**Background**

A firm that rents out handling equipment needs a driverless warehouse robot that drives under a shelf rack, lifts it, carries it and sets it down. Hires are short. Units get knocked, are loaded by untrained people and travel often between sites. The firm will take 300 a year. The maker builds industrial trucks. It has fabrication, machining, paint and assembly shops, and regular suppliers of castings, mouldings, forgings, profiles, electronics and drives.

**Goals**

- Carry 300 kg, rack included, with its centre within 100 mm of the middle and no higher than 750 mm above the floor.
- Drive at 1.5 m/s empty and 1.0 m/s laden, on 3 degree slopes and over 5 mm steps.
- Turn on the spot while the rack keeps its heading, a quarter turn in 4 s.
- Raise the rack 15 mm clear of its station within 8 s, even if it stands 10 mm out of place.
- Work an 8 hour shift of mixed trips and waits, and charge itself at a dock.
- Let a technician change the battery without tools, and a side cover from outside.

**Constraints**

- Footprint at most 850 x 950 mm; mass at most 140 kg with battery.
- Racks are 600 mm square. Underneath is a 480 mm square plate with a 30.4 mm hole and a matching slot, 240 mm apart, and a code in the middle. The rack's beams hang 4 mm below this plate.
- Stations hold a rack by its feet on two arms, 500 mm apart, with 280 mm free below them. The plate's underside is then 420 mm above the floor. Floor codes mark each station.
- People share the aisles: ISO 3691-4 applies, with a stop button in reach from every side.
- Indoors, 0 to 50 °C, dusty floors.

The designer's answer:

**What the racks and floors ask**

The station fixes the heights. Lowered, the robot must pass under beams at 416 mm; raised, it must hold the plate at 435 mm or more. Everything outside the 500 mm gap must stay under 280 mm.

Laden, I reckon with 448 kg: 300 kg of load and about 148 kg of robot. A 3 degree slope takes 448 x 9.81 x sin 3° = 230 N, rolling at 2 % takes 88 N, and speeding up at 0.5 m/s² takes 224 N: 542 N in all.

**1. Grip that grows with the load**

Fixed drive wheels among castors lose the floor at a step. Sprung drive wheels must press with about 1,250 N to pull the laden front castors over a step (750 N at a friction of 0.6). That is over 85 % of the empty robot's weight and leaves its castors about 200 N.

I use a bogie on each side. A drive wheel 165 mm ahead of a pivot and a castor 155 mm behind it share the pivot's load. The tyre gets 48 %, or 45 to 51 % as the castor trails one way or the other. The other two castors are on the frame at the front. With the load centred, the tyres carry about 0.66 x 0.48 = 32 % of the weight, or 1,410 N. A pull at the floor, 66 mm below the pivot, lightens them again, so at a friction of 0.6 they pull about 750 N. The bogie swings ±2.5 degrees, which is ±7.2 mm at the wheel.

The pivots, 165 mm behind the middle, are the rear tipping line. With the load 100 mm aft, the load alone allows 9.81 x 65 / 684 = 0.93 m/s², and a start up the slope asks for 1.0. The low body's own weight raises the limit to an estimated 1.5 m/s². A 1.3 m/s² stop in reverse down the slope would ask for 1.8 and could lift the nose. Every stop in reverse is therefore set to 0.8 m/s², which asks for 1.3 and takes 0.06 m from 0.3 m/s. If the holding brakes alone stop it, they and the rolling drag ask for (600 + 88) / 448 = 1.5, so the nose may still lift during the 0.3 s that this takes down the slope.

The sides have no castors between the corners. On sprung beams in open bays, two more would add about 8 kg and carry only about 60 N each. The side skirts are closed instead, which keeps feet off the drive wheels.

**2. Drive inside the wheel**

Each 150 x 40 mm wheel encloses a 15:1 planetary reducer with its own output bearings. A 400 W servo of 1.27 N m gives about 17 N m at the wheel; the reducer allows 44 N m at peak.

- Steady climb: 318 N x 0.075 m / 2 = 12 N m.
- Speeding up on the climb: 20 N m, for seconds.
- Speed: 3,000 rpm / 15 gives 1.57 m/s.

The motors point inward and leave 60 mm between their ends, where the floor camera stands.

**3. Three screws instead of a scissor**

The moving parts add about 39 kg, so the lift raises 3.3 kN. A scissor with 400 mm arms folded to 120 mm stands at 17.5 degrees and needs 3.3 / tan 17.5° = 10.5 kN to start. It also fills the middle, where the cameras look.

Three Tr20 x 4 screws on a 300 mm circle leave the middle free. With the load 100 mm off centre, the worst screw lifts about 2.4 kN. Together they need about 7 N m at a thread friction of 0.15. A servo and a 15:1 worm reducer give about 14 N m. The thread's slope of 0.07 is under that friction, so the screws hold the load by themselves.

One toothed belt turns all three, so they can't drift apart. Its pull is 7 / 0.032 = about 220 N. Half of that comes off the slack side, so a setting of 300 N keeps it taut.

The lift plate rests on bronze nuts that can float 1.25 mm sideways. Three 30 mm posts in composite bushes take the side loads.

**4. A turntable open in the middle**

A central shaft would block the camera that reads the rack's code. A crossed roller ring with a 115 mm bore carries the turntable instead, and the camera stands still inside it. Nothing electric turns, so there is no slip ring.

The load's inertia is about 21 kg m². Reaching 32 deg/s in half a second takes 23 N m, and a load 100 mm off on the slope adds 15 N m. A 200 W servo through 100:1 and a 112 to 20 gear pair is rated at 60 N m.

**5. A head that finds the rack**

A 100 mm column carries a 470 mm head, just inside the rack's plate. Two cone pins, 22 mm high with 6 mm tips, enter the 30.4 mm openings from 12 mm off. Lowered, the tips are at 410 mm and the seat at 388 mm. The stroke is therefore 50 mm: the seat ends at 438 mm and the rack 18 mm above its arms.

Nothing latches the rack. At the worst offset the head holds 2,943 x 0.134 = 394 N m. A 1.3 m/s² stop down the slope asks for about 200 N m.

**6. Stopping for people**

A dual-channel safety controller watches a 3D front sensor, two rear sensors, two stop buttons and switch mats in the front, the bumpers and under the lifting carriage. The holding brakes alone give 2 x 1.5 x 15 / 0.075 = 600 N. Laden and downhill that is 0.8 m/s², so from 1 m/s the robot needs 0.63 m plus its response; the field is 1 m. Reversing is held to 0.3 m/s. The lidar navigates and slows the robot early; no safety function rests on it.

**7. Power and cables**

A 51.2 V, 25 Ah battery feeds four drives through a 60 A fuse and two contactors. Leads to the lift and the bogies have slack loops. The turn motor's leads pass under the belt and are clipped to the base.

**How the pieces are made at 300 a year**

- **Frame:** laser-cut and bent steel, welded, tapped and coated. The 8 mm base carries the screws; the 5 mm side webs give depth. Wings and outriggers are S355, the rest S235. No dies are needed.
- **Arms and lift plate:** laser-cut S355, with spigot seats bored and squares broached afterwards. The carriage is cut and bored in the same way from 6061, then anodised.
- **Shafts, lift posts and gears:** 42CrMo4, turned, then ground or hobbed.
- **Hub, disc, column and head:** turned 6061, anodised.
- **Covers:** 5052 sheet, 3 mm for the deck and 2 mm for the skirts; the end skirts have rolled corners, the side skirts a folded lower edge. The upper band is a 6063 extrusion bent to a hoop, so its section is constant.
- **Mouldings:** TPU tyres, keyed in twelve dimples of each hub; rubber bumper pads; an ABS gear guard with 2 mm walls and 1 degree of draft.
- **Bought:** motors, reducers, screws, bearings, castors, battery, sensors and safety units.

**Order of assembly and service**

1. Weld, tap and coat the frame; fit the deck posts.
2. Fit pivot blocks, bogies, wheels and castors.
3. Fit the floor camera, power parts and drives.
4. Stand the screw units on the base. Level the nuts while each screw still turns alone, then lay the belt; one tooth is 0.1 mm of lift.
5. Add the electronics plate, the lift plate with its turn drive, then the top plate. Tighten the post guides last, so that the posts place them.
6. Add band, deck, carriage, turntable, column and head.
7. Close with the skirts, battery and door.

The battery slides out behind a door with two thumb screws. Each side skirt comes off with two screws.

**Check against the brief**

- **300 kg:** lift (14 N m against 7) and drive (17 against 12) torques are met. The base plate sees an estimated 135 MPa in an off-centre stop, of 235 at yield: to be tested, and fatigue at its welds has to be worked out.
- **Speeds and 3 degree slopes:** met by torque. Grip for the climb is enough at a friction of 0.6, but with about a tenth to spare when the load is 100 mm forward, so it is to be tested on dusty floors. So are stops down a slope: with the load 100 mm forward the tyres may slip at about 0.9 m/s², and in reverse with it 100 mm aft the nose may lift if the brakes alone stop the robot. If a slide on dust outruns the 1 m field, the field must grow. To keep the nose down, pivots further aft or brakes that close in steps have to be worked out.
- **5 mm steps:** missed at the worst place. From rest with the load centred, the front castors need about 750 N, which is all that the tyres give. With the load 100 mm forward they need about 1,050 N and the tyres give about 590 N, so the robot takes steps rolling. If stopped against one, it backs off and runs at it: at 0.3 m/s it carries 20 J, and the climb takes 2,100 N x 5 mm = 10.5 J. The miss from rest stays open: it needs more weight on the tyres or larger front castors.
- **Quarter turn in 4 s:** met, 90 / 32 + 0.5 = about 3.3 s.
- **15 mm clear:** 18 mm by geometry, less about 1.5 mm at the lowest foot as the lift plate sags under an off-centre load, and 0.4 mm as it rises 0.3 mm off the far nut; what the frame gives besides is to be tested. **Within 8 s:** 4.2 s at full speed, plus the slow ends of travel; to be tested.
- **10 mm out of place:** the pins catch 12 mm, which leaves 2 mm for the robot's own error; to be tested.
- **8 hours:** 1,280 Wh at a mean of 150 W gives 8.5 h with a new battery. Ageing soon uses that margin, and nonstop full load gives an estimated 5 h; to be tested. So is charging at the dock, through two contacts at the rear. Waits are used for topping up there: a pack worn to 80 % is 176 Wh short, about 20 minutes at 12 A, or half its rated capacity an hour.
- **Footprint:** met, 760 x 830 mm over the bumpers, of 850 x 950 mm.
- **140 kg:** missed. The parts add up to an estimated 148 kg, mostly steel frame, battery and lift. The carriage is aluminium, as steel would add 4 kg. The lift plate stays steel. Aluminium would save 4 kg there too, but reckoned as a 56 mm strip between two nuts it would sag 2.1 mm under the worst post, against 0.7 mm in steel. That lowers the nearest rack foot by 2.1 x 468 / 225 = 4.4 mm, and only 3 mm are to spare. Where the last 8 kg can come off has to be worked out, and isn't in the model.
- **Station:** met. Outside the 470 mm head and the disc the body reaches 257 mm at most, of 280 mm, and the head leaves 15 mm to each arm. The pins pass 6 mm under the beams, so the firm must still say how level its station floors are.
- **Battery and side cover:** met, by the two thumb screws and the two outside screws.
- **Stop buttons:** met. One on the right by the front corner and one at the rear by the left corner serve all four sides, each 103 mm round its corner from the next side.
- **ISO 3691-4 and 0 to 50 °C:** to be tested, as are knocks and dust on the open lead screws. The rear sensors still need proof of PL d. Lashing points for travel between sites aren't in the model and must be added.
- **Open hazard:** the unlatched rack relies on the 100 mm loading limit. Untrained people load it, so load cells at the lift posts must measure weight and centre, and the safety controller must block driving beyond the limits. The cells' seats and their safe evaluation have to be worked out, and the model below doesn't have them. They, the 8 kg, the step from rest and the tests and open points above all hold up its release.

design.py (build123d, millimetres) builds the pieces and their assembly, and ends with product, the parts list, where each made piece names the folder of its shop programs. Its other words: bodies: what moves as one, the first standing still; joins: how the copies of a body hold; joints: a tree, each at 0 in the pose drawn; stops: copies that meet at the end of a range; couples: gears, screws, belts and cables; rolls: how it runs on the floor; cables: drawn only; order: each copy with the way it comes from, and how far; show: about six seconds of the product at work; along: threaded on before the wire is fixed; carries: the load of its use; yearly: how many are made in a year; spec: the ratings, loads, sizes and flows of such a product; drives: what moves each axis; tools: tool points with their payload; unit: two parts of one bought reducer or screw; tolerances: datums, sizes and fits that matter, by piece. Part 1 of 5:

FILE: design.py
import math

from build123d import *


# ---- Body. The front faces -y.
HALF_W, HALF_L, CORNER_R = 365, 400, 80
CORNER_X, CORNER_Y = HALF_W - CORNER_R, HALF_L - CORNER_R
SKIN = 2
SKIRT_LOW, SKIRT_STEP, SKIRT_TOP = 44, 49, 182
SEAM_Y, SEAM_GAP = 290, 1
SIDE_STEP_Y, END_STEP_X = 268, 222
SIDE_FOLD_Y, SIDE_FOLD = 198, 20
BAND_LOW, DECK_Z, DECK_T, BAND_CHAMFER, BAND_LAND, BAND_LEDGE, DECK_GAP = 185, 236, 3, 11, 13.5, 17.5, 1
BAND_JOINT = 1  # at the rear
SKIRT_SCREW_Y, SKIRT_SCREW_Z, BAND_SCREW_SHIFT, BAND_SCREW_Z = 238, 155, 23, 206
FITTING_X, FITTING_Y, FITTING_D, FITTING_BODY, FITTING_LOW = 288, 326, 32, 24, 227
DECK_SLOT, DECK_HOLES = (-132, 366), [(-160, 366), (152, -358)]
RING_D, RING_T, RING_EDGE, OPENING_D, RING_SLOT_R = 400, 3, 1, 246, 186
PAD_Z, PAD_H, PAD_LEG, PAD_T, PAD_BORDER, PAD_FIELD, PAD_R, PAD_EDGE = 109, 114, 45, 15, 13, 3, 14, 4
BACKING_T, BACKING_LEG, BACKING_H, MAT_T, PAD_GAP, PAD_SCREW_AT, PAD_SCREW_DZ = 4, 32, 100, 3.5, 1, 18, 38
STRIP_L, STRIP_H, STRIP_T, STRIP_Z, STRIP_SCREW_X = 490, 28, 3, 202, 228
POWER_X, DOT_X, BUTTON_XS, PORT_X, SPEAKER_X = -191, -94, (-76, 84), 117, 36
LIGHT_SLOT, LIGHT_BAR = (-146, 26, 4), (184, 66, 7)  # middle, length, height
LIGHT_END, LIGHT_DIVIDER = 6, 3  # each light ends in a round, unlit recess; a tongue halves the bar
LED_PITCH, LIGHT_HOLES, LIGHT_BOARD, LIGHT_PLUG = 12, 48, (58, 22), (0, -6)
LAMP_HOLE = 3.05
FRONT_SENSOR_D, FRONT_SENSOR_Z = 36, 117
FRONT_SENSOR_THREAD, FRONT_SENSOR_L, FRONT_SENSOR_ROOM = 30, 45, 46  # an M30 sensor barrel
FRONT_MAT, FRONT_MAT_Z, FRONT_BACKING = (444, 112), 116, (500, 120)
FRONT_BACKING_Y, FRONT_MAT_LEAD = -HALF_L + SKIN + PAD_GAP + MAT_T + BACKING_T, (130, 160)
TONGUE_X = 203  # the backing's two tongues close the skirt's step beside the rollers
ANTENNA_D, ANTENNA_Z, SIDE_ANTENNA_Y, REAR_ANTENNA_X = 36, 204, -180, 100  # on the right and at the rear
PUCK_Y, PUCK_BASE_D, PUCK_BASE_T, PUCK_D, PUCK_TOP_D, PUCK_H, PUCK_LENS_D = -312, 138, 2, 122, 102, 18, 52
PUCK_ROOM, PUCK_PCD, PUCK_WALL, LIDAR_HOLES, LIDAR_BODY, PUCK_LAMP_R = 80, 100, 2, 58, (44, 44, 40), 56
PUCK_SEAM, PUCK_PIN_D, PUCK_PIN_AT = 0.6, 2, (-20, 30)
LIDAR_HEAD = (36, 20.5)  # its beam, 4 high, passes between the eye's rim and the puck's roof
EYE_D, EYE_RIM, PUCK_EYE_Z = 7, 8.6, 6
BAR_HALF, BAR_GAP, BAR_Y, BAR_Z, BAR_D, BAR_H, BLOCK_T = 160, 10, -396, 23, 45, 30, 25
BAR_NOTCH, BAR_RECESS, BAR_RECESS_Z = 8, (250, 14), 19
BLOCK_STEP_Z, BLOCK_STEP_L, BLOCK_STEP_W, BLOCK_STEP_R = 45, 7, 12, 3.5
BAR_SCREWS, BLOCK_SCREW_YS = [(-382, 45), (-361, 45)], (-336, -318)
ROLLER_D, ROLLER_W, ROLLER_AT = 44, 16, (-373, 31)
DOOR_HALF, DOOR_TOP, DOOR_LAP, DOOR_SCREW = 169, 152, 22, (183, 92)
DOOR_PAD, DOOR_PAD_X = (50, 40, 6), 125  # the foam is squeezed by a third
REAR_X, SENSOR_Z, SOCKET_Z, CONTACT_Z, RECEIVER_Z = 212, 158, 114, 74, 172
# The stop buttons are sunk in the band above two opposite bumpers, so that each end and each side has one, outside the rack's sweep
STOP_Z, SIDE_STOP_Y, REAR_STOP_X = 205, -297, -262
STOP_SEAT, STOP_POCKET, STOP_HOLE, STOP_SEAT_HOLES = (45, 38, 14), 34, 16.25, (37, 29)

# ---- Welded frame
BASE_Z, BASE_T, FRONT_Y, REAR_Y, WAIST_X, WAIST_Y = 22, 8, -348, 390, 166, 84
FLOOR = BASE_Z + BASE_T
BASE_WINDOW, BASE_WINDOW_AT = (60, 100), (130, 295)  # two windows save weight; the battery tray's floor covers them
WEB_X, WEB_T, WEB_END_Y, ARCH_R, ARCH_Z = 200, 5, 345, 83, 86
WEB_WINDOWS, WINDOW_Z = [(-158, 64), (150, 64)], (150, 206)  # middle and length; bottom and top
WING_Z, WING_T, WING_X, WING_YS, WHEEL_NOTCH, SIDE_NOTCH = 125, 8, 328, (-368, 276), (272, 70), (245, -165, -83)  # the side notch saves weight
WING_TOP = WING_Z + WING_T
GUSSET_YS, GUSSET_T, GUSSET_LOW = (-222, 90), 5, 40
OUTRIGGER_Z, OUTRIGGER_X, OUTRIGGER_YS = 150, 304, (292, 368)
OUTRIGGER_TOP = OUTRIGGER_Z + WING_T
BULKHEAD_YS, BULKHEAD_T, BULKHEAD_FLANGE, BULKHEAD_HOLE, BULKHEAD_XS = (-258, 190), 4, 30, 20, (-150, -50, 50, 150)
TOP_Z, TOP_T = 227, 6
BRACKET_T, BRACKET_W, BRACKET_TOP = 5, 46, 216
TAB_W, TAB_FOOT, TAB_H, TAB_HOLES, END_TAB_X, SIDE_TAB_Y, STAY_T = 24, 50, 72, (21, 62), 237, 264, 4

# ---- Castors
CASTOR_D, CASTOR_W, CASTOR_TRAIL, CASTOR_GROOVES = 95, 38, 20, 14
CASTOR_PLATE, CASTOR_PLATE_T, CASTOR_HOLES, CASTOR_RACE, CASTOR_BLADE = 72, 4, 52, 56, 6

# ---- Bogies
# Each bogie shares its pivot's load between the drive wheel (48 %) and the rear castor, so that grip grows with the payload.
PIVOT_Y, PIVOT_Z, ROCK = 165, 66, 2.5
PIVOT_SEAT_Y = 125  # the pivot block's screws and pins are centred here, ahead of its bore
BOGIE_BUFFER, BOGIE_BUFFER_AT = (25, 10), (240, 314)  # it stands on the castor's pad and meets the outrigger squarely
CASTOR_ARM_X, TENON = 209, 36
WHEEL_D, WHEEL_W, WHEEL_X, HUB_D, HUB_ROOM, HUB_WEB, WHEEL_PILOT, WHEEL_PCD = 150, 40, 194, 138, 100, 12, 20, 36
AXLE_Z = WHEEL_D / 2
TYRE_KEYS, TYRE_KEY_D, TYRE_KEY_DEEP = 12, 8, 2
ARM_X, ARM_T, ARM_BOSS, PIVOT_BOSS, ARM_NOSE, BUFFER_D = 178, 12, 45, 23, (-110, 85), 20
SHAFT_D, SQUARE, SHAFT_COLLAR, COLLAR_T, PLAY, WASHER_D, WASHER_T = 25, 18, 32, 4.5, 0.05, 20, 4
PIVOT_L, PIVOT_W, PIVOT_H, PIVOT_BORE, PIVOT_SCREWS, BUSH_FLANGE, BUSH_PRESS, END_PLAY = 80, 90, 80, 28, (56, 30), 1.5, 0.05, 0.25
PIVOT_X = CASTOR_ARM_X + ARM_T + END_PLAY + BUSH_FLANGE
COLLAR_X = PIVOT_X + PIVOT_L + BUSH_FLANGE + END_PLAY
DOWEL_D, DOWEL_L = 6, 16  # ISO 2338
DOWEL_PLAY, DIAMOND_LAND, DIAMOND_SHANK = 0.03, 1, 10  # a dowel and a diamond pin take 0.1 mm of error in the spacing of the wing's holes
REDUCER_D, REDUCER_PCD, REDUCER_FACE_X, WHEEL_RATIO = 64, 76, 160, 15
REDUCER_ANGLES = [a + b for a in (0, 90, 180, 270) for b in (-14, 14)]
MOTOR_SQUARE, MOTOR_PILOT, MOTOR_PCD, MOTOR_SHAFT, MOTOR_FLANGE, MOTOR_L, SMALL_MOTOR_L = 60, 50, 70, 14, 8, 130, 98

# ---- Lift
STROKE, OVERRUN = 50, 2
LIFT_R, POST_ANGLES, POST_D, GUIDE_COLLAR, GUIDE_TOP = 150, (45, 165, 285), 30, 42, 249
STUD_R, STUD_SPREAD, STUD_D = 162, 16, 14
STUD_H, STUD_SINK = 16, 8  # the studs hold the deck ring, and end under the carriage's switch mat
SCREW_ANGLES, SCREW_D, LEAD, JOURNAL, LOCK_THREAD = (90, 210, 330), 20, 4, 15, 12
HOUSING_D, HOUSING_TOP, HOUSING_PILOT, HOUSING_PCD, CUP_SEATS = 64, 108, 40, 54, (57.75, 88)
SEAL_D, SEAL_BORE, SEAL_W, END_CAP_D, END_CAP_W, END_CAP_Z = 25, 40, 7, 37, 5, 29  # a lip seal above and an end cap below keep the grease in
BEARING_D, BEARING_W, CUP_W = 35, 11.75, 10  # 30202
PULLEY_Z, PULLEY_L, PULLEY_TEETH, BELT_PITCH, BELT_W, BELT_LENGTH = 110, 28, 40, 5, 15, 1050  # HTD 5M
PULLEY_R = PULLEY_TEETH * BELT_PITCH / math.tau
PLATE_Z, PLATE_T, PLATE_EAR, NUT_D, NUT_L, NUT_PCD, STOP_WASHER_D = 150, 12, 28, 30, 20, 44, 28
SCREW_ENDS = (36, PLATE_Z + NUT_L + STROKE + OVERRUN)
NUT_FLANGE, NUT_FLANGE_T, NIPPLE_ANGLES = 54, 10, (30, 230, 310)  # each nut's grease nipple faces a window of the frame
# The lift plate rests on the nuts' flanges. Two sleeves on each nut keep it from turning and let it follow its screw sideways
NUT_FLOAT, NUT_LIFT, NUT_SLEEVE_D, NUT_SLEEVE_BORE, NUT_SLEEVE_HEAD, NUT_SLEEVE_ANGLES = 1.25, 0.3, 6, 4.1, (12, 2), (135, 45, 135)
PLATE_TOP = PLATE_Z + PLATE_T
GUIDE_FLANGE, GUIDE_FLANGE_T, GUIDE_PCD, GUIDE_BUSH, GUIDE_FLOAT = 62, 7, 54, (34, 30), 0.75
GUIDE_FLAT, STOP_WASHER_ROOM = 27, 34  # the gear guard passes a flat on each guide's flange; the top plate is open above each screw's end
POST_SPIGOT, POST_SEAT = 18, 3
SPAN = LIFT_R * math.sqrt(3)
WORM_Y = -LIFT_R / 2 - math.sqrt(((BELT_LENGTH - PULLEY_TEETH * BELT_PITCH - 2 * SPAN) / 2) ** 2 - (SPAN / 2) ** 2)
WORM_RATIO, WORM_OFFSET, WORM_H, WORM_FACE_X, WORM_PCD, SLEDGE_T = 15, 30, 63, 55, 65, 5  # size 030
SLEDGE_HOLES, SLEDGE_TRAVEL, SLEDGE_LUG_Y, TENSION_Z = [(-52, 22), (52, 22), (52, -40)], 8, -70, 54
# Each limit switch sees the lift plate's edge over the last 12 mm, where the lift creeps, and loses it where the stroke ends.
LIMIT_ZS, LIMIT_GAP, LIMIT_SETTING = (PLATE_TOP, PLATE_Z + STROKE), 1, 2
LIMIT_REACH = BULKHEAD_YS[1] + BULKHEAD_T - LIFT_R - PLATE_EAR - LIMIT_GAP

# ---- Turntable
DISC_D, DISC_TOP, DISC_LOW, DISC_OPENING, RIM_CHAMFER = 455, 300, 267, 225, 3.5
RIM_SCREW_ANGLES, RIM_SCREW_Z = (45, 135, 150, 225, 300, 315), 281
LOCATOR_R, LOCATOR_START, LOCATOR_D, LOCATOR_BODY, LOCATOR_BORE, LAMP_ANGLES = 175, 48, 32, 24, 18, (228, 348)
DISC_MARKS, DISC_MARK_R, DISC_MARK = (120, 333), 200, (14, 4)
RIM_T, DISC_UNDER, DISC_LIP_D, DISC_LIP_LOW = 10, 284, 400, 274
COLUMN_Z, COLUMN_FLANGE, COLUMN_FLANGE_TOP, COLUMN_STEP, COLUMN_STEP_TOP, COLUMN_D, COLUMN_TOP = 287, 175, 303, 126, 308, 100, 336
COLUMN_SEAM_Z, COLUMN_SEAM = 332, 0.5
COLUMN_PCD, GROOVE_W, GROOVE_DEEP, COLUMN_WINDOW, COLUMN_WINDOW_Z, COLUMN_WINDOW_START = 150, 16, 4, (15, 19), 319, 78
CAP_D, CAP_LIP, CAP_TOP, CAP_LIGHT_R, NECK_D = 108, 3, 346, 38.5, 66
COLUMN_BORE, COLUMN_ROOF, DIFFUSER_D, DIFFUSER_WALL, DIFFUSER_Z, COLUMN_PILOT, CAP_PCD, GLASS_D = 30, 329, 80, 3, 306, 92, 90.5, 28
# The rack lies on a wide head between its beams: empty it holds 70 N m against tipping, and 2.3 N m more for each kilogram on it.
# Two cone pins find it from 12 mm or 6 degrees off, and turn it
LOAD_HEAD_D, LOAD_HEAD_LOW, LOAD_HEAD_RIM, LOAD_HEAD_BOSS, LOAD_HEAD_PCD, NECK_TOP, SEAT_Z = 470, 358, 6, 90, 48, 362, 388
LOAD_HEAD_LAND = (150, 7, 14)  # diameter, foot and top of the land that the mill's jaws hold
PIN_R, PIN_D, PIN_LAND, PIN_H, PIN_TIP, PIN_SHANK, PIN_PLAY = 120, 30, 6, 22, 6, 16, 0.4
CARRIAGE_Z, CARRIAGE_T, CARRIAGE_D, CARRIAGE_BORE = 263, 10, 364, 192
SLEW_BORE, SLEW_D, SLEW_W, SLEW_PITCH, SLEW_INNER_PCD, SLEW_OUTER_PCD, SLEW_SINK = 115, 240, 28, 178, 139, 217, 8.6
SLEW_Z = CARRIAGE_Z - SLEW_W
NEST_D, NEST_L, NEST_START = 8, 20, 70  # three dowels round the outer ring centre it
TURN_HUB_D, TURN_HUB_BODY, TURN_HUB_FLANGE_Z, DISC_PCD = 280, 164, 276, 256
MODULE, GEAR_TEETH, PINION_TEETH, GEAR_Z, GEAR_W, BACKLASH, GEAR_BORE = 1.5, 112, 20, 218, 16, 0.1, 96
TURN_ANGLE, TURN_RATIO, TURN_FACE_Z, TURN_L, MESH_ROOM = 250, 100, 208, 74, 0.25
TURN_R = MODULE * (GEAR_TEETH + PINION_TEETH) / 2 + MESH_ROOM
TURN_PILOT, TURN_PCD, TURN_PLATE_T, STAND_D, STAND_SPIGOT, STAND_SEAT, TOOTH_CHAMFER, HOME_R = 40, 52, 8, 14, 10, 2, 1, 132
TURN_STANDS = [(2, 44), (-26, 44), (-26, -44), (2, -44)]
GUARD_R, GUARD_T, LOBE_R, LOBE_AT, GUARD_SCREW_R, GUARD_ANGLES, GUARD_FOOT_T = 116, 2, 40, 105, 106, (75, 180, 285), 3
GUARD_H, GUARD_LOW, GUARD_DRAFT, SHUT_OFF, GUARD_NOTCH_ANGLE = CARRIAGE_Z - 1 - PLATE_TOP, SLEW_Z - 1 - PLATE_TOP, 1, 5, 29
CAMERA, CAMERA_L, CAMERA_HOLES, UP_CAMERA_Z, DOWN_CAMERA_Z, MAST_T = 29, 30, 18, 278, 108, 3

# ---- Electrics
BATTERY_W, BATTERY_L, BATTERY_H, BATTERY_Y, TRAY_T, PLUG_AT = 330, 202, 115, BULKHEAD_YS[1] + BULKHEAD_T, 3, (-85, 84)
POLE_XS, POLE_D = (-10, 10), 6
TRAY_SCREWS = [(x, y) for x in (-120, 120) for y in (230, 360)]
DRIVE_X, DRIVE_YS, DRIVE_SIZE, DRIVE_HOLES = 256, (-226, 216), (75, 100, 32), 110
DRIVE_PLUGS = {"supply": -27, "motor": -9, "encoder": 9, "CAN": 27}
CONTACTORS, CONTACTOR_HOLES, FUSE_AT, FUSE_HOLES = [(-140, 102), (-72, 102)], 54, (-112, 153), 74
CONVERTER_AT, CONVERTER_HOLES, BUS_AT, BUS_HOLES = (100, 98), 104, (98, 158), 92
PRECHARGE_AT, PRECHARGE_HOLES, CHOPPER_AT, CHOPPER_HOLES = (-5, 78), 62, (243, -320), 58
RELAY_AT, RELAY_SIZE, RELAY_HOLES = (265, 100), (60, 56, 24), 72
CLIPS, CLIP_REACH, CLIP_T = {7: (120, -205), 5: (128, -172)}, 11, 3  # the turn motor's leads, by diameter
SHELF_Z, SHELF_T, SHELF_Y, SHELF_SIZE, SHELF_POSTS = 60, 5, -329, (384, 120), [(x, y) for x in (-138, 138) for y in (-284, -334)]
COMPUTER_X, COMPUTER_SIZE, COMPUTER_HOLES = -73, (116, 94, 44), 106
BOARD_X, BOARD_SIZE, BOARD_HOLES, BOARD_T, BOARD_LIFT = 64, (120, 100), (110, 90), 1.6, 10
BOARD_Z = SHELF_Z + SHELF_T + BOARD_LIFT
BOARD_PLUGS = {"supply": (-42, 42), "drives": (-25, 42), "battery": (54, 16), "safety": (7, 42), "switches": (37, 42),
               "computer": (-41, -42), "dock": (-22, -42), "panel": (20, -42)}
SAFETY_X, SAFETY_SIZE, SAFETY_HOLES = 168, (40, 92, 36), 104
SAFETY_PLUGS = {"mats": -37.5, "board": -22.5, "scanners": -7.5, "stops": 7.5, "encoders": 22.5, "contactors": 37.5}

# ---- Rack, the load
RACK, RACK_LOW, RACK_T, UPRIGHT_W = 600, 380, 2, 44
RACK_TOP, SHELF_TOPS = 756, (456, 752)
SHELF_LIP, BEAM_H, BEAM_IN = 22, 72, 8
SLOT_Z, SLOT_PITCH, SLOT_COUNT, SLOT_SIZE, FOOT_D, FOOT_H = 490, 37.5, 6, (9, 15), 42, 16
SHELF_SCREW_AT = 245
CROSS_Y, DOCK_PLATE, DOCK_T, DOCK_WINDOW, DOCK_CUTS = 180, (480, 480), 6, 50, (130, 200)

# ---- Metric screws
PITCH = {3: 0.5, 4: 0.7, 5: 0.8, 6: 1, 8: 1.25, 10: 1.5}
CLEAR = {3: 3.4, 4: 4.5, 5: 5.5, 6: 6.6, 8: 9, 10: 11}
HEAD = {3: 5.5, 4: 7, 5: 8.5, 6: 10, 8: 13, 10: 16}
BUTTON_HEAD = {3: 5.7, 4: 7.6, 5: 9.5, 6: 10.5}
HEX_KEY = {2.5: 2, 3: 2.5, 4: 3, 5: 4, 6: 5, 8: 6, 10: 8}
SINK = 2.24  # ISO 10642 head, in diameters

UP = (Align.CENTER, Align.CENTER, Align.MIN)
DOWN = (Align.CENTER, Align.CENTER, Align.MAX)
CUT = Mode.SUBTRACT
FLIP = Rot(180, 0, 0)
SIDES = (-1, 1)


# ======== Sketches and features that many pieces share

def polar(radius, angle):
    return radius * math.cos(math.radians(angle)), radius * math.sin(math.radians(angle))


def ring_of(diameter, count, start=0):
    return [polar(diameter / 2, start + 360 * k / count) for k in range(count)]


def grid(x, y):
    return [(a * x / 2, b * y / 2) for a in SIDES for b in SIDES]


def at_height(points, z, turn=Rot(0, 0, 0)):
    return [Pos(x, y, z) * turn for x, y in points]


def outline(points, plane=Plane.XY):
    """A polygon; a third number rounds that corner."""
    with BuildSketch(plane, mode=Mode.PRIVATE) as sketch:
        with BuildLine():
            Polyline(*[p[:2] for p in points], close=True)
        make_face()
        for x, y, radius in [p for p in points if len(p) == 3]:
            fillet(sketch.vertices().sort_by_distance((x, y, 0))[0], radius)
    return sketch.sketch


def half_section(points):
    """Half the section of a turned piece, from (diameter, z); a third number chamfers that corner."""
    corners = []
    for k, point in enumerate(points):
        here = Vector(point[0] / 2, point[1])
        if len(point) == 2:
            corners.append(here)
            continue
        for other in (points[k - 1], points[(k + 1) % len(points)]):
            corners.append(here + (Vector(other[0] / 2, other[1]) - here).normalized() * point[2])
    return outline([(c.X, c.Y) for c in corners], Plane.XZ)


def angle_section(leg_a, leg_b, t, plane):
    """A bent angle, its heel at the origin and its legs along the plane's axes; inside radius t."""
    a, b = math.copysign(t, leg_a), math.copysign(t, leg_b)
    return outline([(0, 0, 2 * t), (leg_a, 0), (leg_a, b), (a, b, t), (a, leg_b), (0, leg_b)], plane)


def belted(discs):
    """The outline of a band round discs (x, y, radius), listed anticlockwise."""
    runs = []
    for (x0, y0, r0), (x1, y1, r1) in zip(discs, discs[1:] + discs[:1]):
        out = math.degrees(math.atan2(y1 - y0, x1 - x0) - math.acos((r0 - r1) / math.hypot(x1 - x0, y1 - y0)))
        runs.append((Vector(x0, y0) + polar(r0, out), Vector(x1, y1) + polar(r1, out)))
    with BuildSketch(mode=Mode.PRIVATE) as sketch:
        with BuildLine():
            for (a, b), (c, _) in zip(runs, runs[1:] + runs[:1]):
                Line(a, b)
                TangentArc(b, c, tangent=b - a)
        make_face()
    return sketch.sketch


def circles(points, diameter):
    with Locations(*points):
        Circle(diameter / 2, mode=CUT)


def drilled(places, diameter, depth):
    with Locations(*places):
        Cylinder(diameter / 2, depth, align=DOWN, mode=CUT)


def pointed(places, diameter, depth):
    """A blind hole that ends in the drill's point."""
    drilled(places, diameter, depth)
    with Locations(*[place * Pos(0, 0, -depth) for place in places]):
        Cone(0, diameter / 2, 0.3 * diameter, align=DOWN, mode=CUT)


def tapped(places, size, depth):
    """A blind thread, with the tap drill's run-out below it."""
    drilled(places, size, depth)
    pointed(places, size - PITCH[size], depth + 2 * PITCH[size])


def reamed(places, diameter, depth):
    """A blind hole for a dowel, with the drill's run-out below it."""
    drilled(places, diameter, depth)
    pointed(places, diameter - 0.25, depth + 2)


def countersunk(places, size, depth):
    drilled(places, CLEAR[size], depth)
    with Locations(*places):
        Cone(CLEAR[size] / 2, SINK * size / 2, (SINK * size - CLEAR[size]) / 2, align=DOWN, mode=CUT)


def counterbored(places, size, sunk, depth):
    drilled(places, CLEAR[size], depth)
    drilled(places, HEAD[size] + 1, sunk)


def block(size, at):
    with Locations(at):
        Box(*size, align=UP)


def boss(diameter, height, *places):
    with Locations(*places):
        Cylinder(diameter / 2, height, align=UP)


def facing(point, way):
    """A place whose z points that way."""
    return Plane(origin=point, z_dir=way).location


def radial(radius, angle, z):
    return facing((*polar(radius, angle), z), (*polar(1, angle), 0))


def corner_slab(inner, outer, leg, height, radius):
    """A layer round a corner of the body, between two distances from the skirt, with rounded ends."""
    a, b = CORNER_R + inner, CORNER_R + outer
    with BuildPart(mode=Mode.PRIVATE) as slab:
        extrude(outline([(b, -leg), (b, b, b), (-leg, b), (-leg, a), (a, a, a), (a, -leg)]), height / 2, both=True)
        ends = [e for e in slab.edges().filter_by(GeomType.LINE) if abs(e.length - (b - a)) < 1e-6 and min(e.center().X, e.center().Y) < 0.01 - leg]
        fillet(ends, radius)
    return slab.part


def gear_outline(teeth):
    """Involute teeth of 20 degrees; one tooth points along x."""
    pitch = MODULE * teeth / 2
    base, root, tip = pitch * math.cos(math.radians(20)), pitch - 1.25 * MODULE, pitch + MODULE
    roll = lambda r: math.degrees(math.tan(math.acos(base / r)) - math.acos(base / r))
    half = lambda r: 90 / teeth - math.degrees(BACKLASH / 2 / pitch) + roll(pitch) - roll(max(r, base))
    radii = (max(root, base), pitch, tip)
    with BuildSketch(mode=Mode.PRIVATE) as sketch:
        with BuildLine():
            for k in range(teeth):
                middle = 360 * k / teeth
                for way in SIDES:
                    ThreePointArc(*[polar(r, middle + way * half(r)) for r in radii])
                    if root < base:
                        Line(polar(root, middle + way * half(root)), polar(base, middle + way * half(base)))
                Line(polar(tip, middle - half(tip)), polar(tip, middle + half(tip)))
                Line(polar(root, middle + half(root)), polar(root, middle + 360 / teeth - half(root)))
        make_face()
    return sketch.sketch


# ======== Patterns that several pieces share

FITTINGS = grid(2 * FITTING_X, 2 * FITTING_Y)
SCREWS = [polar(LIFT_R, a) for a in SCREW_ANGLES]
POSTS = [polar(LIFT_R, a) for a in POST_ANGLES]
STUDS = [polar(STUD_R, a + s * STUD_SPREAD) for a in POST_ANGLES for s in SIDES]
TURN_X, TURN_Y = polar(TURN_R, TURN_ANGLE)
TURN_PLACE = Pos(TURN_X, TURN_Y) * Rot(0, 0, TURN_ANGLE)
STANDS = [tuple((TURN_PLACE * Pos(x, y)).position)[:2] for x, y in TURN_STANDS]
GUARD_SCREWS = [polar(GUARD_SCREW_R, TURN_ANGLE + a) for a in GUARD_ANGLES]
HOUSING_SCREWS = [(x + a, y + b) for x, y in SCREWS for a, b in ring_of(HOUSING_PCD, 4, 45)]
NUT_SCREWS = [(x + a, y + b) for (x, y), nipple, angle in zip(SCREWS, NIPPLE_ANGLES, NUT_SLEEVE_ANGLES) for a, b in ring_of(NUT_PCD, 2, nipple + angle)]
GUIDE_SCREWS = [(x + a, y + b) for (x, y), angle in zip(POSTS, POST_ANGLES) for a, b in ring_of(GUIDE_PCD, 3, angle)]
TOP_SCREWS = [(x, y + math.copysign(BULKHEAD_HOLE, y)) for x in BULKHEAD_XS for y in BULKHEAD_YS]
BLOCK_SCREWS = [(s * (BAR_HALF + BLOCK_T / 2), y) for s in SIDES for y in BLOCK_SCREW_YS]
SLEDGE_SCREWS = [(x, WORM_Y + y) for x, y in SLEDGE_HOLES]
MAST_SCREWS = [(s * 8, CAMERA / 2 + 20) for s in SIDES]
POWER_SCREWS = ([(x, y + s * CONTACTOR_HOLES / 2) for x, y in CONTACTORS for s in SIDES]
                + [(x + s * apart / 2, y) for (x, y), apart in ((FUSE_AT, FUSE_HOLES), (CONVERTER_AT, CONVERTER_HOLES), (BUS_AT, BUS_HOLES),
                                                                (PRECHARGE_AT, PRECHARGE_HOLES)) for s in SIDES]
                + [(x, y + CLIP_REACH) for x, y in CLIPS.values()])
CHOPPER_SCREWS = [(CHOPPER_AT[0] + s * CHOPPER_HOLES / 2, CHOPPER_AT[1]) for s in SIDES]
RELAY_SCREWS = [(RELAY_AT[0] + s * RELAY_HOLES / 2, RELAY_AT[1]) for s in SIDES]
SAFETY_SCREWS = [(SAFETY_X, SHELF_Y + s * SAFETY_HOLES / 2) for s in SIDES]
NEST = ring_of(SLEW_D + NEST_D + PLAY, 3, NEST_START)
NECK_DOWEL = polar(LOAD_HEAD_PCD / 2, 90)
CAP_LIGHTS = ring_of(2 * CAP_LIGHT_R, 8, 7.5)
COMPUTER_SCREWS = [(COMPUTER_X + x, SHELF_Y + y) for x, y in grid(80, COMPUTER_HOLES)]
BOARD_SCREWS = [(BOARD_X + x, SHELF_Y + y) for x, y in grid(*BOARD_HOLES)]
PUCK_SCREWS = [(x, PUCK_Y + y) for x, y in ring_of(PUCK_PCD, 3, 90)]
LIDAR_SCREWS = [(s * LIDAR_HOLES / 2, PUCK_Y) for s in SIDES]
CASTOR_SCREWS = grid(CASTOR_HOLES, CASTOR_HOLES)
WING_PIVOT_SCREWS = [(PIVOT_X + PIVOT_L / 2 + x, PIVOT_SEAT_Y + y) for x, y in grid(*PIVOT_SCREWS)]
WING_DOWELS = [(PIVOT_X + PIVOT_L / 2 + s * PIVOT_SCREWS[0] / 2, PIVOT_SEAT_Y) for s in SIDES]
WING_DRIVE_SCREWS = [(DRIVE_X + x, at + y) for at in DRIVE_YS for x, y in grid(50, DRIVE_HOLES)]
LIGHT_STANDOFFS = [x + s * LIGHT_HOLES / 2 for x, _, _ in (LIGHT_SLOT, LIGHT_BAR) for s in SIDES]
PAD_X = CORNER_X - PAD_SCREW_AT
BACKING_SCREWS = [(s * END_TAB_X, WING_Z - z) for s in SIDES for z in TAB_HOLES]
STOP_SEATS = [Plane((HALF_W, SIDE_STOP_Y, STOP_Z), x_dir=(0, 1, 0), z_dir=(1, 0, 0)).location,
              Plane((REAR_STOP_X, HALF_L, STOP_Z), x_dir=(-1, 0, 0), z_dir=(0, 1, 0)).location]
STOP_SEAT_SCREWS = [seat * Pos(x, y) for seat in STOP_SEATS for x, y in grid(*STOP_SEAT_HOLES)]
ANTENNAS = [facing((HALF_W, SIDE_ANTENNA_Y, ANTENNA_Z), (1, 0, 0)), facing((REAR_ANTENNA_X, HALF_L, ANTENNA_Z), (0, 1, 0))]
RING_LEAD = polar(LOCATOR_R, TURN_ANGLE + 8)
CORNER_PLACES = [Pos(a * CORNER_X, b * CORNER_Y) * Rot(0, 0, 90 * k) for k, (a, b) in enumerate([(1, 1), (-1, 1), (-1, -1), (1, -1)])]


def opening(posts=GUIDE_COLLAR + 2 * GUIDE_FLOAT):
    """The hole that the turntable's bearing and the gear guard rise through."""
    add(belted([(0, 0, OPENING_D / 2), (*polar(LOBE_AT, TURN_ANGLE), LOBE_R + OPENING_D / 2 - GUARD_R)]), mode=CUT)
    circles(POSTS, posts)


# ======== Frame

def make_base_plate():
    x = WEB_X + WEB_T + 3
    with BuildPart() as plate:
        with BuildSketch():
            side = [(x, FRONT_Y, 5), (x, -WAIST_Y, 3), (WAIST_X, -WAIST_Y, 8), (WAIST_X, WAIST_Y, 8), (x, WAIST_Y, 3), (x, REAR_Y, 10)]
            add(outline(side + [(-a, b, r) for a, b, r in reversed(side)]))
            RectangleRounded(56, 56, 12, mode=CUT)  # the floor camera looks through
            with Locations(*[(s * BASE_WINDOW_AT[0], BASE_WINDOW_AT[1]) for s in SIDES]):
                RectangleRounded(*BASE_WINDOW, 10, mode=CUT)
            circles(SCREWS, HOUSING_PILOT + 0.4)
            circles(BLOCK_SCREWS, 6)
            with Locations(*SLEDGE_SCREWS):
                SlotCenterToCenter(SLEDGE_TRAVEL, 6, rotation=90, mode=CUT)
            circles(SHELF_POSTS + TRAY_SCREWS + POWER_SCREWS + MAST_SCREWS, 4)
        extrude(amount=BASE_T)
        countersunk(at_height(HOUSING_SCREWS, 0, FLIP), 5, BASE_T)
    return plate.part


def swung(point, angle):
    """Where a point (y, z) of a bogie stands at that swing."""
    arm = Vector(point[0] - PIVOT_Y, point[1] - PIVOT_Z).rotate(Axis.Z, angle)
    return PIVOT_Y + arm.X, PIVOT_Z + arm.Y


def make_side_web():
    front, rear = BULKHEAD_YS[0] - BULKHEAD_FLANGE, BULKHEAD_YS[1] + BULKHEAD_FLANGE
    with BuildPart() as web:
        with BuildSketch():
            add(outline([(FRONT_Y, FLOOR), (WEB_END_Y, FLOOR), (WEB_END_Y, OUTRIGGER_TOP + 6, 5), (OUTRIGGER_YS[0] - 6, OUTRIGGER_TOP + 6, 10),
                         (rear, TOP_Z - 1, 10), (front, TOP_Z - 1, 10), (FRONT_Y, WING_TOP + 12, 10)]))
            with Locations((0, ARCH_Z)):
                Circle(ARCH_R, mode=CUT)
                Rectangle(2 * ARCH_R, ARCH_Z, align=(Align.CENTER, Align.MAX), mode=CUT)
            for y, length in WEB_WINDOWS:
                with Locations((y, sum(WINDOW_Z) / 2)):
                    RectangleRounded(length, WINDOW_Z[1] - WINDOW_Z[0], 12, mode=CUT)
            circles([(PIVOT_Y, PIVOT_Z)], SHAFT_COLLAR + 6)
            circles(RELAY_SCREWS, 4)
            (y0, z0), (y1, z1) = swung(ARM_NOSE, ROCK + 1), swung(ARM_NOSE, -ROCK)  # the slot's top ends the drive wheel's rise
            add(belted([(y0, z0 + 2, BUFFER_D / 2 + 2), (y1, z1 - 2, BUFFER_D / 2 + 2)]), mode=CUT)
        extrude(amount=WEB_T)
    return web.part


def make_wing():
    inner, (front, rear), (notch_x, notch_y), (side_x, start, end) = WEB_X + WEB_T, WING_YS, WHEEL_NOTCH, SIDE_NOTCH
    with BuildPart() as wing:
        with BuildSketch():
            add(outline([(inner, front), (WING_X, front, 10), (WING_X, start, 4), (side_x, start, 8), (side_x, end, 8), (WING_X, end, 4),
                         (WING_X, rear, 4), (inner, rear),
                         (inner, notch_y), (notch_x, notch_y, 12), (notch_x, -notch_y, 12), (inner, -notch_y)]))
            circles([(CORNER_X + x, y - CORNER_Y) for x, y in CASTOR_SCREWS], 8)
            circles(WING_PIVOT_SCREWS, CLEAR[8])
            circles(WING_DOWELS, DOWEL_D + DOWEL_PLAY)
            circles(WING_DRIVE_SCREWS + CHOPPER_SCREWS, 4)
            circles([(FITTING_X, -FITTING_Y)], 6)
        extrude(amount=WING_T)
    return wing.part


def make_outrigger():
    """Carries a rear deck post above the bogie's castor, and ends that castor's rise."""
    inner, (front, rear), notch = WEB_X + WEB_T, OUTRIGGER_YS, END_TAB_X - TAB_W / 2 - 1
    with BuildPart() as outrigger:
        with BuildSketch():
            add(outline([(inner, front), (OUTRIGGER_X, FITTING_Y - 16, 10), (OUTRIGGER_X, FITTING_Y + 16, 10), (END_TAB_X + TAB_W, rear, 4), (notch, rear, 2),
                         (notch, WEB_END_Y, 4), (inner, WEB_END_Y)]))
            circles([(FITTING_X, FITTING_Y)], 6)
        extrude(amount=WING_T)
    return outrigger.part


def make_gusset():
    reach, high = WING_X - WEB_X - WEB_T - 8, WING_Z - GUSSET_LOW
    with BuildPart() as gusset:
        extrude(outline([(10, 0), (reach, 0), (reach, -12), (12, -high), (0, -high), (0, -10)]), GUSSET_T)
    return gusset.part


def make_bulkhead():
    high = TOP_Z - FLOOR
    with BuildPart() as bulkhead:
        extrude(angle_section(BULKHEAD_FLANGE, -high, BULKHEAD_T, Plane.YZ), WEB_X, both=True)
        with BuildSketch(Plane((0, 0, -TOP_Z), x_dir=(1, 0, 0), z_dir=(0, -1, 0))):
            with Locations(*[(s * 162, 140) for s in SIDES]):
                RectangleRounded(52, 130, 12)  # cable ways
            with Locations(*[(s * 68, 160) for s in SIDES]):
                RectangleRounded(100, 90, 20)  # hand ways to the fuse, the contactors and the lift's drive
            with Locations(PLUG_AT):
                RectangleRounded(41, 21, 3)
            with Locations((0, TENSION_Z)):
                Circle(CLEAR[5] / 2)
            with Locations(*[(0, z) for z in LIMIT_ZS]):
                SlotCenterToCenter(2 * LIMIT_SETTING, 8.4, rotation=90)
            with Locations(*[(PLUG_AT[0] + s * 28, PLUG_AT[1]) for s in SIDES]):
                Circle(2)
        extrude(amount=-BULKHEAD_T, mode=CUT)
        drilled(at_height([(x, BULKHEAD_HOLE) for x in BULKHEAD_XS], 0), 4, BULKHEAD_T)
    return bulkhead.part


def make_cover_bracket():
    with BuildPart() as bracket:
        extrude(angle_section(-58, BRACKET_TOP - WING_TOP, BRACKET_T, Plane.XZ), BRACKET_W / 2, both=True)
        drilled([facing((0, s * BAND_SCREW_SHIFT / 2, z - WING_TOP), (1, 0, 0)) for s, z in ((1, SKIRT_SCREW_Z), (-1, BAND_SCREW_Z))], 5, BRACKET_T)
    return bracket.part


def make_skirt_tab():
    with BuildPart() as tab:
        extrude(angle_section(-TAB_FOOT, TAB_H, BRACKET_T, Plane.YZ), TAB_W / 2, both=True)
        drilled([facing((0, 0, z), (0, 1, 0)) for z in TAB_HOLES], 5, BRACKET_T)
    return tab.part


def make_top_plate():
    front, rear = BULKHEAD_YS[0] - BULKHEAD_FLANGE, BULKHEAD_YS[1] + BULKHEAD_FLANGE
    with BuildPart() as plate:
        with BuildSketch():
            with Locations((0, (front + rear) / 2)):
                RectangleRounded(2 * WEB_X, rear - front, 15)
            opening()
            circles(SCREWS, STOP_WASHER_ROOM)
            circles(STUDS, 5)
            circles(GUIDE_SCREWS, 4 + 2 * GUIDE_FLOAT)
        extrude(amount=TOP_T)
        countersunk(at_height(TOP_SCREWS, TOP_T), 4, TOP_T)
    return plate.part


def block_step():
    """The step in an end block's upper, outer corner; it runs out past the block."""
    back, out = BAR_Y + BLOCK_STEP_L, 2 * BLOCK_STEP_L + 2
    return outline([(y, z, BLOCK_STEP_R) for y, z in ((back, BLOCK_STEP_Z), (back, BLOCK_STEP_Z + out), (back - out, BLOCK_STEP_Z + out), (back - out, BLOCK_STEP_Z))])


def make_right_end_block():
    nose, tail, top = BAR_Y, BLOCK_SCREW_YS[1] + 10, BAR_Z + BAR_H
    with BuildPart() as end:
        extrude(outline([(nose, BAR_Z, 5), (FRONT_Y - 1, BAR_Z), (FRONT_Y - 1, FLOOR), (tail, FLOOR), (tail, top - 4, 3), (FRONT_Y, top - 4),
                         (FRONT_Y - 5, top), (nose, top, 3)]), BLOCK_T)
        extrude(Pos(0, 0, BLOCK_T) * block_step(), -BLOCK_STEP_W, mode=CUT)
        counterbored(at_height(BAR_SCREWS, BLOCK_T), 5, 6, BLOCK_T)
        drilled(at_height([ROLLER_AT], BLOCK_T), 8, BLOCK_T)
        drilled([facing((y, top - 4, BLOCK_T / 2), (0, 1, 0)) for y in BLOCK_SCREW_YS], CLEAR[6], top - 4 - FLOOR)
    return end.part


def make_left_end_block():
    with BuildPart() as end:
        add(mirror(make_right_end_block(), Plane.XY, mode=Mode.PRIVATE))
    return end.part


def make_under_bar():
    with BuildPart() as bar:
        Box(2 * BAR_HALF, BAR_D, BAR_H, align=(Align.CENTER, Align.MIN, Align.MIN))
        with Locations(*[(s * (BAR_HALF - BAR_GAP / 2), 0, 0) for s in SIDES]):
            Box(BAR_GAP, BAR_NOTCH, BAR_H, align=(Align.CENTER, Align.MIN, Align.MIN), mode=CUT)
        with BuildSketch(Plane.XZ):
            with Locations((0, BAR_RECESS_Z)):
                RectangleRounded(*BAR_RECESS, 5.5)
        extrude(amount=-1, mode=CUT)
        tapped([facing((s * BAR_HALF, y - BAR_Y, z - BAR_Z), (s, 0, 0)) for s in SIDES for y, z in BAR_SCREWS], 5, 12)
    return bar.part


def make_roller():
    with BuildPart() as roller:
        revolve(half_section([(10.1, 0, 0.5), (ROLLER_D, 0, 2), (ROLLER_D, ROLLER_W - 0.4, 2), (10.1, ROLLER_W - 0.4)]), Axis.Z)
    return roller.part

def make_battery_tray():
    x, t = BATTERY_W / 2 + 1, TRAY_T
    with BuildPart() as tray:
        extrude(outline([(-x - t, 0, 2 * t), (x + t, 0, 2 * t), (x + t, 35), (x, 35), (x, t, t), (-x, t, t), (-x, 35), (-x - t, 35)],
                        Plane.XZ.offset(-BATTERY_Y - 5)), REAR_Y - BATTERY_Y - 5, dir=(0, 1, 0))
        with BuildSketch():
            with Locations((0, (BATTERY_Y + 5 + REAR_Y) / 2)):
                RectangleRounded(190, 120, 15)
        extrude(amount=t, mode=CUT)
        countersunk(at_height(TRAY_SCREWS, t), 4, t)
    return tray.part


def make_electronics_plate():
    with BuildPart() as plate:
        with BuildSketch():
            with Locations((0, SHELF_Y)):
                RectangleRounded(*SHELF_SIZE, 6)
            circles(SHELF_POSTS, CLEAR[4])
            circles(COMPUTER_SCREWS + SAFETY_SCREWS, 4)
            circles(BOARD_SCREWS, 3)
        extrude(amount=SHELF_T)
    return plate.part


# ======== Covers

def band_section():
    """The band's extruded profile, as (distance in from the outside, z)."""
    knee, ledge = DECK_Z - BAND_CHAMFER, DECK_Z - DECK_T - 0.5  # the deck stands on the frame, just clear of the ledge
    return [(0, BAND_LOW), (0, knee), (BAND_CHAMFER, DECK_Z), (BAND_LAND, DECK_Z), (BAND_LAND, ledge), (BAND_LEDGE, ledge),
            (BAND_LEDGE, ledge - SKIN), (BAND_CHAMFER - SKIN, ledge - SKIN), (SKIN, knee - 1), (SKIN, BAND_LOW)]


def make_upper_band():
    front = lambda xs: [facing((x, -HALF_L, STRIP_Z), (0, -1, 0)) for x in xs]
    with BuildPart() as band:
        for s in SIDES:
            extrude(outline([(s * (HALF_W - u), z) for u, z in band_section()], Plane.XZ), CORNER_Y, both=True)
            extrude(outline([(s * (HALF_L - u), z) for u, z in band_section()], Plane.YZ), CORNER_X, both=True)
        corner = revolve(outline([(CORNER_R - u, z) for u, z in band_section()], Plane.XZ), Axis.Z, 90, mode=Mode.PRIVATE)
        with Locations(*CORNER_PLACES):
            add(corner)
        with Locations((0, HALF_L, BAND_LOW)):
            Box(BAND_JOINT, 3 * BAND_LEDGE, DECK_Z, align=UP, mode=CUT)
        drilled([facing((s * HALF_W, y - s * BAND_SCREW_SHIFT, BAND_SCREW_Z), (s, 0, 0)) for s in SIDES for y in (-SKIRT_SCREW_Y, SKIRT_SCREW_Y)],
                CLEAR[5], SKIN)
        drilled(front([POWER_X]), 16.25, SKIN)
        drilled(front(BUTTON_XS), 12.2, SKIN)
        drilled(front([PORT_X]), 8.2, SKIN)
        drilled(front([DOT_X]), 4.5, SKIN)
        drilled(front([SPEAKER_X - 10, SPEAKER_X + 10]), 15, SKIN)
        drilled(front([x + k * LED_PITCH for x, _, _ in (LIGHT_SLOT, LIGHT_BAR) for k in (-1, 0, 1)]), 7, SKIN)
        drilled(front([-STRIP_SCREW_X, STRIP_SCREW_X, *LIGHT_STANDOFFS]), 4.2, SKIN)  # clinch nuts and standoffs
        drilled(ANTENNAS, 16.25, SKIN)
        drilled(STOP_SEATS, STOP_POCKET, SKIN)
        drilled(STOP_SEAT_SCREWS, CLEAR[3], SKIN)
    return band.part


def make_stop_button_seat():
    """It lies behind the band, and sinks the button so far that its head stands 13 mm proud, inside the bumpers."""
    length, width, thick = STOP_SEAT
    with BuildPart() as seat:
        Box(length, width, thick, align=DOWN)
        drilled([Pos(0, 0, 0)], STOP_POCKET, thick - EMERGENCY_STOP_PANEL)
        drilled([Pos(0, 0, 0)], STOP_HOLE, thick)
        tapped(at_height(grid(*STOP_SEAT_HOLES), 0), 3, 8)
    return seat.part


def make_deck():
    inset = BAND_LAND + DECK_GAP
    with BuildPart() as deck:
        with BuildSketch():
            RectangleRounded(2 * (HALF_W - inset), 2 * (HALF_L - inset), CORNER_R - inset)
            opening()
            circles(POSTS, GUIDE_PCD + 12)  # room for the guides' screws, under the deck ring
            circles(STUDS + DECK_HOLES, CLEAR[5])
            circles(FITTINGS, FITTING_BODY + 1)
            circles([(0, PUCK_Y)], 40)
            circles([(0, PUCK_Y - PUCK_LAMP_R)], LAMP_HOLE)
            with Locations(DECK_SLOT):
                SlotOverall(22, 5, mode=CUT)
        extrude(amount=DECK_T)
        countersunk(at_height(PUCK_SCREWS, 0, FLIP) + at_height(LIDAR_SCREWS, DECK_T), 3, DECK_T)
    return deck.part


def make_deck_ring():
    with BuildPart() as ring:
        with BuildSketch():
            Circle(RING_D / 2)
            opening()
            circles(STUDS, CLEAR[5])
            with PolarLocations(RING_SLOT_R, 6, 15):
                SlotOverall(14, 4, mode=CUT)
        extrude(amount=RING_T)
        chamfer(ring.faces().sort_by(Axis.Z)[-1].outer_wire().edges(), RING_EDGE)
    return ring.part


def make_deck_post(foot=WING_TOP):
    length = FITTING_LOW - foot
    with BuildPart() as post:
        revolve(half_section([(0, 0), (16, 0, 0.5), (16, length, 0.5), (0, length)]), Axis.Z)
        tapped([Pos(0, 0, length), FLIP], 6, 14)
    return post.part


def make_rear_deck_post():
    return make_deck_post(OUTRIGGER_TOP)


def make_deck_fitting():
    top = DECK_Z - FITTING_LOW
    with BuildPart() as fitting:
        revolve(half_section([(CLEAR[6], 0), (FITTING_BODY, 0, 0.5), (FITTING_BODY, top), (FITTING_D, top), (FITTING_D, top + 1.5, 0.8), (20, top + 1.5, 0.8),
                              (20, 3), (CLEAR[6], 3)]), Axis.Z)
    return fitting.part


def make_side_skirt():
    end = SEAM_Y - SEAM_GAP / 2
    side = [(end, SKIRT_TOP), (end, SKIRT_LOW), (SIDE_STEP_Y + 5, SKIRT_LOW), (SIDE_STEP_Y, SKIRT_STEP), (SIDE_FOLD_Y, SKIRT_STEP),
            (SIDE_FOLD_Y, SKIRT_STEP + 2 * SKIN)]
    with BuildPart() as skirt:
        with BuildSketch():
            add(outline(side + [(-p[0], *p[1:]) for p in reversed(side)]))
            circles([(s * SKIRT_SCREW_Y, SKIRT_SCREW_Z) for s in SIDES], CLEAR[5])
            with Locations(*[(s * CORNER_Y, PAD_Z) for s in SIDES]):  # relieved behind the bumpers, so that it comes straight off
                RectangleRounded(2 * PAD_LEG + 1, PAD_H + 1, PAD_R + 0.5, mode=CUT)
        extrude(amount=-SKIN)
        # the lower edge is folded in, which stiffens it
        across = Plane((0, SKIRT_STEP, 0), x_dir=(0, 1, 0), z_dir=(-1, 0, 0))
        extrude(angle_section(3 * SKIN, SIDE_FOLD, SKIN, across), SIDE_FOLD_Y - SKIN, both=True)
    return skirt.part


def end_skirt():
    """The end skirt's blank shape, which wraps two corners; it faces +y."""
    y, x, inner = SEAM_Y + SEAM_GAP / 2, HALF_W - SKIN, CORNER_R - SKIN
    with BuildPart(mode=Mode.PRIVATE) as skirt:
        extrude(outline([(HALF_W, y), (HALF_W, HALF_L, CORNER_R), (-HALF_W, HALF_L, CORNER_R), (-HALF_W, y), (-x, y), (-x, HALF_L - SKIN, inner),
                         (x, HALF_L - SKIN, inner), (x, y)],
                        Plane.XY.offset(SKIRT_LOW)), SKIRT_TOP - SKIRT_LOW, dir=(0, 0, 1))
        extrude(outline([(-END_STEP_X - 8, SKIRT_LOW), (END_STEP_X + 8, SKIRT_LOW), (END_STEP_X, SKIRT_STEP + 3), (-END_STEP_X, SKIRT_STEP + 3)],
                        Plane.XZ.offset(-HALF_L)), SKIN, both=True, mode=CUT)
        for z in (PAD_Z - PAD_SCREW_DZ, PAD_Z + PAD_SCREW_DZ):
            drilled([facing((s * PAD_X, HALF_L, z), (0, 1, 0)) for s in SIDES]
                    + [facing((s * HALF_W, CORNER_Y - PAD_SCREW_AT, z), (s, 0, 0)) for s in SIDES], CLEAR[4], SKIN)
        drilled([facing((s * PAD_X, HALF_L, PAD_Z), (0, 1, 0)) for s in SIDES], 9, SKIN)
    return skirt.part


def make_front_skirt():
    with BuildPart() as skirt:
        add(end_skirt())
        drilled([facing((0, HALF_L, FRONT_SENSOR_Z), (0, 1, 0))], FRONT_SENSOR_THREAD + 0.3, SKIN)
    return skirt.part


def make_front_backing():
    """It carries the front switch mat 1 mm behind the skirt, which a touch between the bumpers bends on to the mat. Drawn in (x, z)."""
    half, top, low = FRONT_BACKING[0] / 2, FRONT_MAT_Z + FRONT_BACKING[1] / 2, FRONT_MAT_Z - FRONT_BACKING[1] / 2
    with BuildPart() as backing:
        with BuildSketch():
            side = [(TONGUE_X, low, 2), (TONGUE_X, SKIRT_LOW, 2), (half, SKIRT_LOW, 4), (half, top, 6)]
            add(outline(side + [(-x, z, r) for x, z, r in reversed(side)]))
            circles([(0, FRONT_SENSOR_Z)], FRONT_SENSOR_ROOM)
            circles([FRONT_MAT_LEAD], 9)
        extrude(amount=BACKING_T)
        countersunk(at_height(BACKING_SCREWS, BACKING_T), 5, BACKING_T)
    return backing.part


def make_front_switch_mat():
    with BuildPart() as mat:
        with BuildSketch():
            with Locations((0, FRONT_MAT_Z)):
                RectangleRounded(*FRONT_MAT, 6)
            circles([(0, FRONT_SENSOR_Z)], FRONT_SENSOR_ROOM)
        extrude(amount=MAT_T)
    return mat.part


def make_rear_skirt():
    pair = lambda x, z: [facing((s * x, HALF_L, z), (0, 1, 0)) for s in SIDES]
    with BuildPart() as skirt:
        add(end_skirt())
        extrude(outline([(-DOOR_HALF, 0), (DOOR_HALF, 0), (DOOR_HALF, DOOR_TOP, 5), (-DOOR_HALF, DOOR_TOP, 5)], Plane.XZ.offset(-HALF_L)), SKIN,
                both=True, mode=CUT)
        drilled(pair(REAR_X, SENSOR_Z) + pair(REAR_X, SOCKET_Z) + pair(REAR_X, CONTACT_Z), 16.2, SKIN)
        drilled([facing((0, HALF_L, RECEIVER_Z), (0, 1, 0))], 8.2, SKIN)
        drilled(pair(*DOOR_SCREW), CLEAR[6], SKIN)
    return skirt.part


def make_right_hand_skirt_stay():
    """Ties an end skirt to the frame, with two screws that the side skirt covers."""
    start, seam, end = SIDE_TAB_Y - TAB_W / 2, SEAM_Y - 2, CORNER_Y - PAD_SCREW_AT + 10
    low, tongue, top = WING_Z - TAB_H, WING_Z - TAB_HOLES[0] + 10, PAD_Z + PAD_SCREW_DZ + 10
    with BuildPart() as stay:
        with BuildSketch():
            add(outline([(start, low, 4), (end, low, 4), (end, top, 4), (seam, top, 4), (seam, tongue, 4), (start, tongue, 4)]))
            circles([(CORNER_Y - PAD_SCREW_AT, PAD_Z + s * PAD_SCREW_DZ) for s in SIDES], CLEAR[4])
        extrude(amount=STAY_T)
        countersunk(at_height([(SIDE_TAB_Y, WING_Z - z) for z in TAB_HOLES], STAY_T), 5, STAY_T)
    return stay.part


def make_left_hand_skirt_stay():
    with BuildPart() as stay:
        add(mirror(make_right_hand_skirt_stay(), Plane.YZ, mode=Mode.PRIVATE))
    return stay.part


def make_battery_door():
    low, top = SKIRT_STEP + 3, DOOR_TOP + 10
    with BuildPart() as door:
        with BuildSketch():
            with Locations((0, (low + top) / 2)):
                RectangleRounded(2 * (DOOR_HALF + DOOR_LAP), top - low, 8)
            circles([(s * DOOR_SCREW[0], DOOR_SCREW[1]) for s in SIDES], CLEAR[5])
        extrude(amount=SKIN)
    return door.part


def make_door_pad():
    with BuildPart() as pad:
        with BuildSketch():
            RectangleRounded(*DOOR_PAD[:2], 5)
        extrude(amount=DOOR_PAD[2])
    return pad.part


def make_bumper_pad():
    """It lies on the switch mat alone, clear of the skirt, so that a touch anywhere presses the mat."""
    out, leg = CORNER_R + BACKING_T + MAT_T, BACKING_LEG + 0.3
    with BuildPart() as pad:
        add(corner_slab(PAD_GAP, PAD_T, PAD_LEG, PAD_H, PAD_R))
        reach = lambda p: math.hypot(max(p.X, 0), max(p.Y, 0)) - CORNER_R
        fillet([e for e in pad.edges() if reach(e @ 0.5) > PAD_T - 0.01 and (abs((e @ 0.5).Z) > 1 or min(e.center().X, e.center().Y) < -1)], PAD_EDGE)
        add(corner_slab(PAD_T - PAD_FIELD, PAD_T + 1, PAD_LEG - PAD_BORDER, PAD_H - 2 * PAD_BORDER, 6), mode=CUT)
        # the pocket's ends lie along the mould's pull
        extrude(outline([(out, -leg), (out, out, out), (-leg, out), (-leg - 20, out - 20), (out - 20, -leg - 20)]), BACKING_H / 2 + 0.3, both=True, mode=CUT)
    return pad.part


def make_bumper_backing():
    out = CORNER_R + BACKING_T
    legs = lambda z: [facing((out, -PAD_SCREW_AT, z), (1, 0, 0)), facing((-PAD_SCREW_AT, out, z), (0, 1, 0))]
    with BuildPart() as backing:
        add(corner_slab(0, BACKING_T, BACKING_LEG, BACKING_H, 8))
        drilled(legs(-PAD_SCREW_DZ) + legs(PAD_SCREW_DZ), 4, BACKING_T)
        drilled(legs(0), 9, BACKING_T)
    return backing.part


def make_control_strip():
    with BuildPart() as strip:
        with BuildSketch():
            SlotOverall(STRIP_L, STRIP_H)
            circles([(s * STRIP_SCREW_X, 0) for s in SIDES], CLEAR[3])
            circles([(POWER_X, 0)], 16.2)
            circles([(x, 0) for x in BUTTON_XS], 12.2)
            circles([(PORT_X, 0)], 8.2)
            circles([(DOT_X, 0)], LAMP_HOLE)
            circles([(SPEAKER_X + s * 10 + 5 * a, 5 * b) for s in SIDES for a in (-1, 0, 1) for b in (-1, 0, 1)], 2.2)
            for x, length, height in (LIGHT_SLOT, LIGHT_BAR):
                with Locations((x, 0)):
                    SlotOverall(length + 0.2, height + 0.2, mode=CUT)
            circles([(LIGHT_SLOT[0] + (LIGHT_SLOT[1] - LIGHT_END) / 2 + 1, 0)], LIGHT_END)
            with Locations((LIGHT_BAR[0], LIGHT_BAR[2] / 2)):
                SlotOverall(LIGHT_BAR[2], LIGHT_DIVIDER, rotation=90)
        extrude(amount=STRIP_T)
    return strip.part


def make_light_bar():
    with BuildPart() as guide:
        with BuildSketch():
            with Locations((-LIGHT_END / 2, 0)):
                SlotOverall(LIGHT_BAR[1] - LIGHT_END, LIGHT_BAR[2])
            with Locations((0, LIGHT_BAR[2] / 2)):
                SlotOverall(LIGHT_BAR[2] + 0.4, LIGHT_DIVIDER + 0.4, rotation=90, mode=CUT)
        extrude(amount=STRIP_T)
    return guide.part


def make_light_slot():
    with BuildPart() as guide:
        with BuildSketch():
            with Locations((-LIGHT_END / 2, 0)):
                SlotOverall(LIGHT_SLOT[1] - LIGHT_END, LIGHT_SLOT[2])
        extrude(amount=STRIP_T)
    return guide.part


def make_puck_base():
    with BuildPart() as base:
        with BuildSketch():
            Circle(PUCK_BASE_D / 2)
            Circle(PUCK_ROOM / 2, mode=CUT)
            circles(ring_of(PUCK_PCD, 3, 90), 4.2)  # clinch nuts
            circles([(0, -PUCK_LAMP_R)], 4)
        extrude(amount=PUCK_BASE_T)
    return base.part


PUCK_LIP, PUCK_KNEE = 3, (PUCK_TOP_D + 3, PUCK_H - 3)
PUCK_LEAN = math.atan2((PUCK_D - PUCK_KNEE[0]) / 2, PUCK_KNEE[1] - PUCK_LIP)
EYE = facing((0, (PUCK_EYE_Z - PUCK_LIP) * math.tan(PUCK_LEAN) - PUCK_D / 2, PUCK_EYE_Z), (0, -math.cos(PUCK_LEAN), math.sin(PUCK_LEAN)))
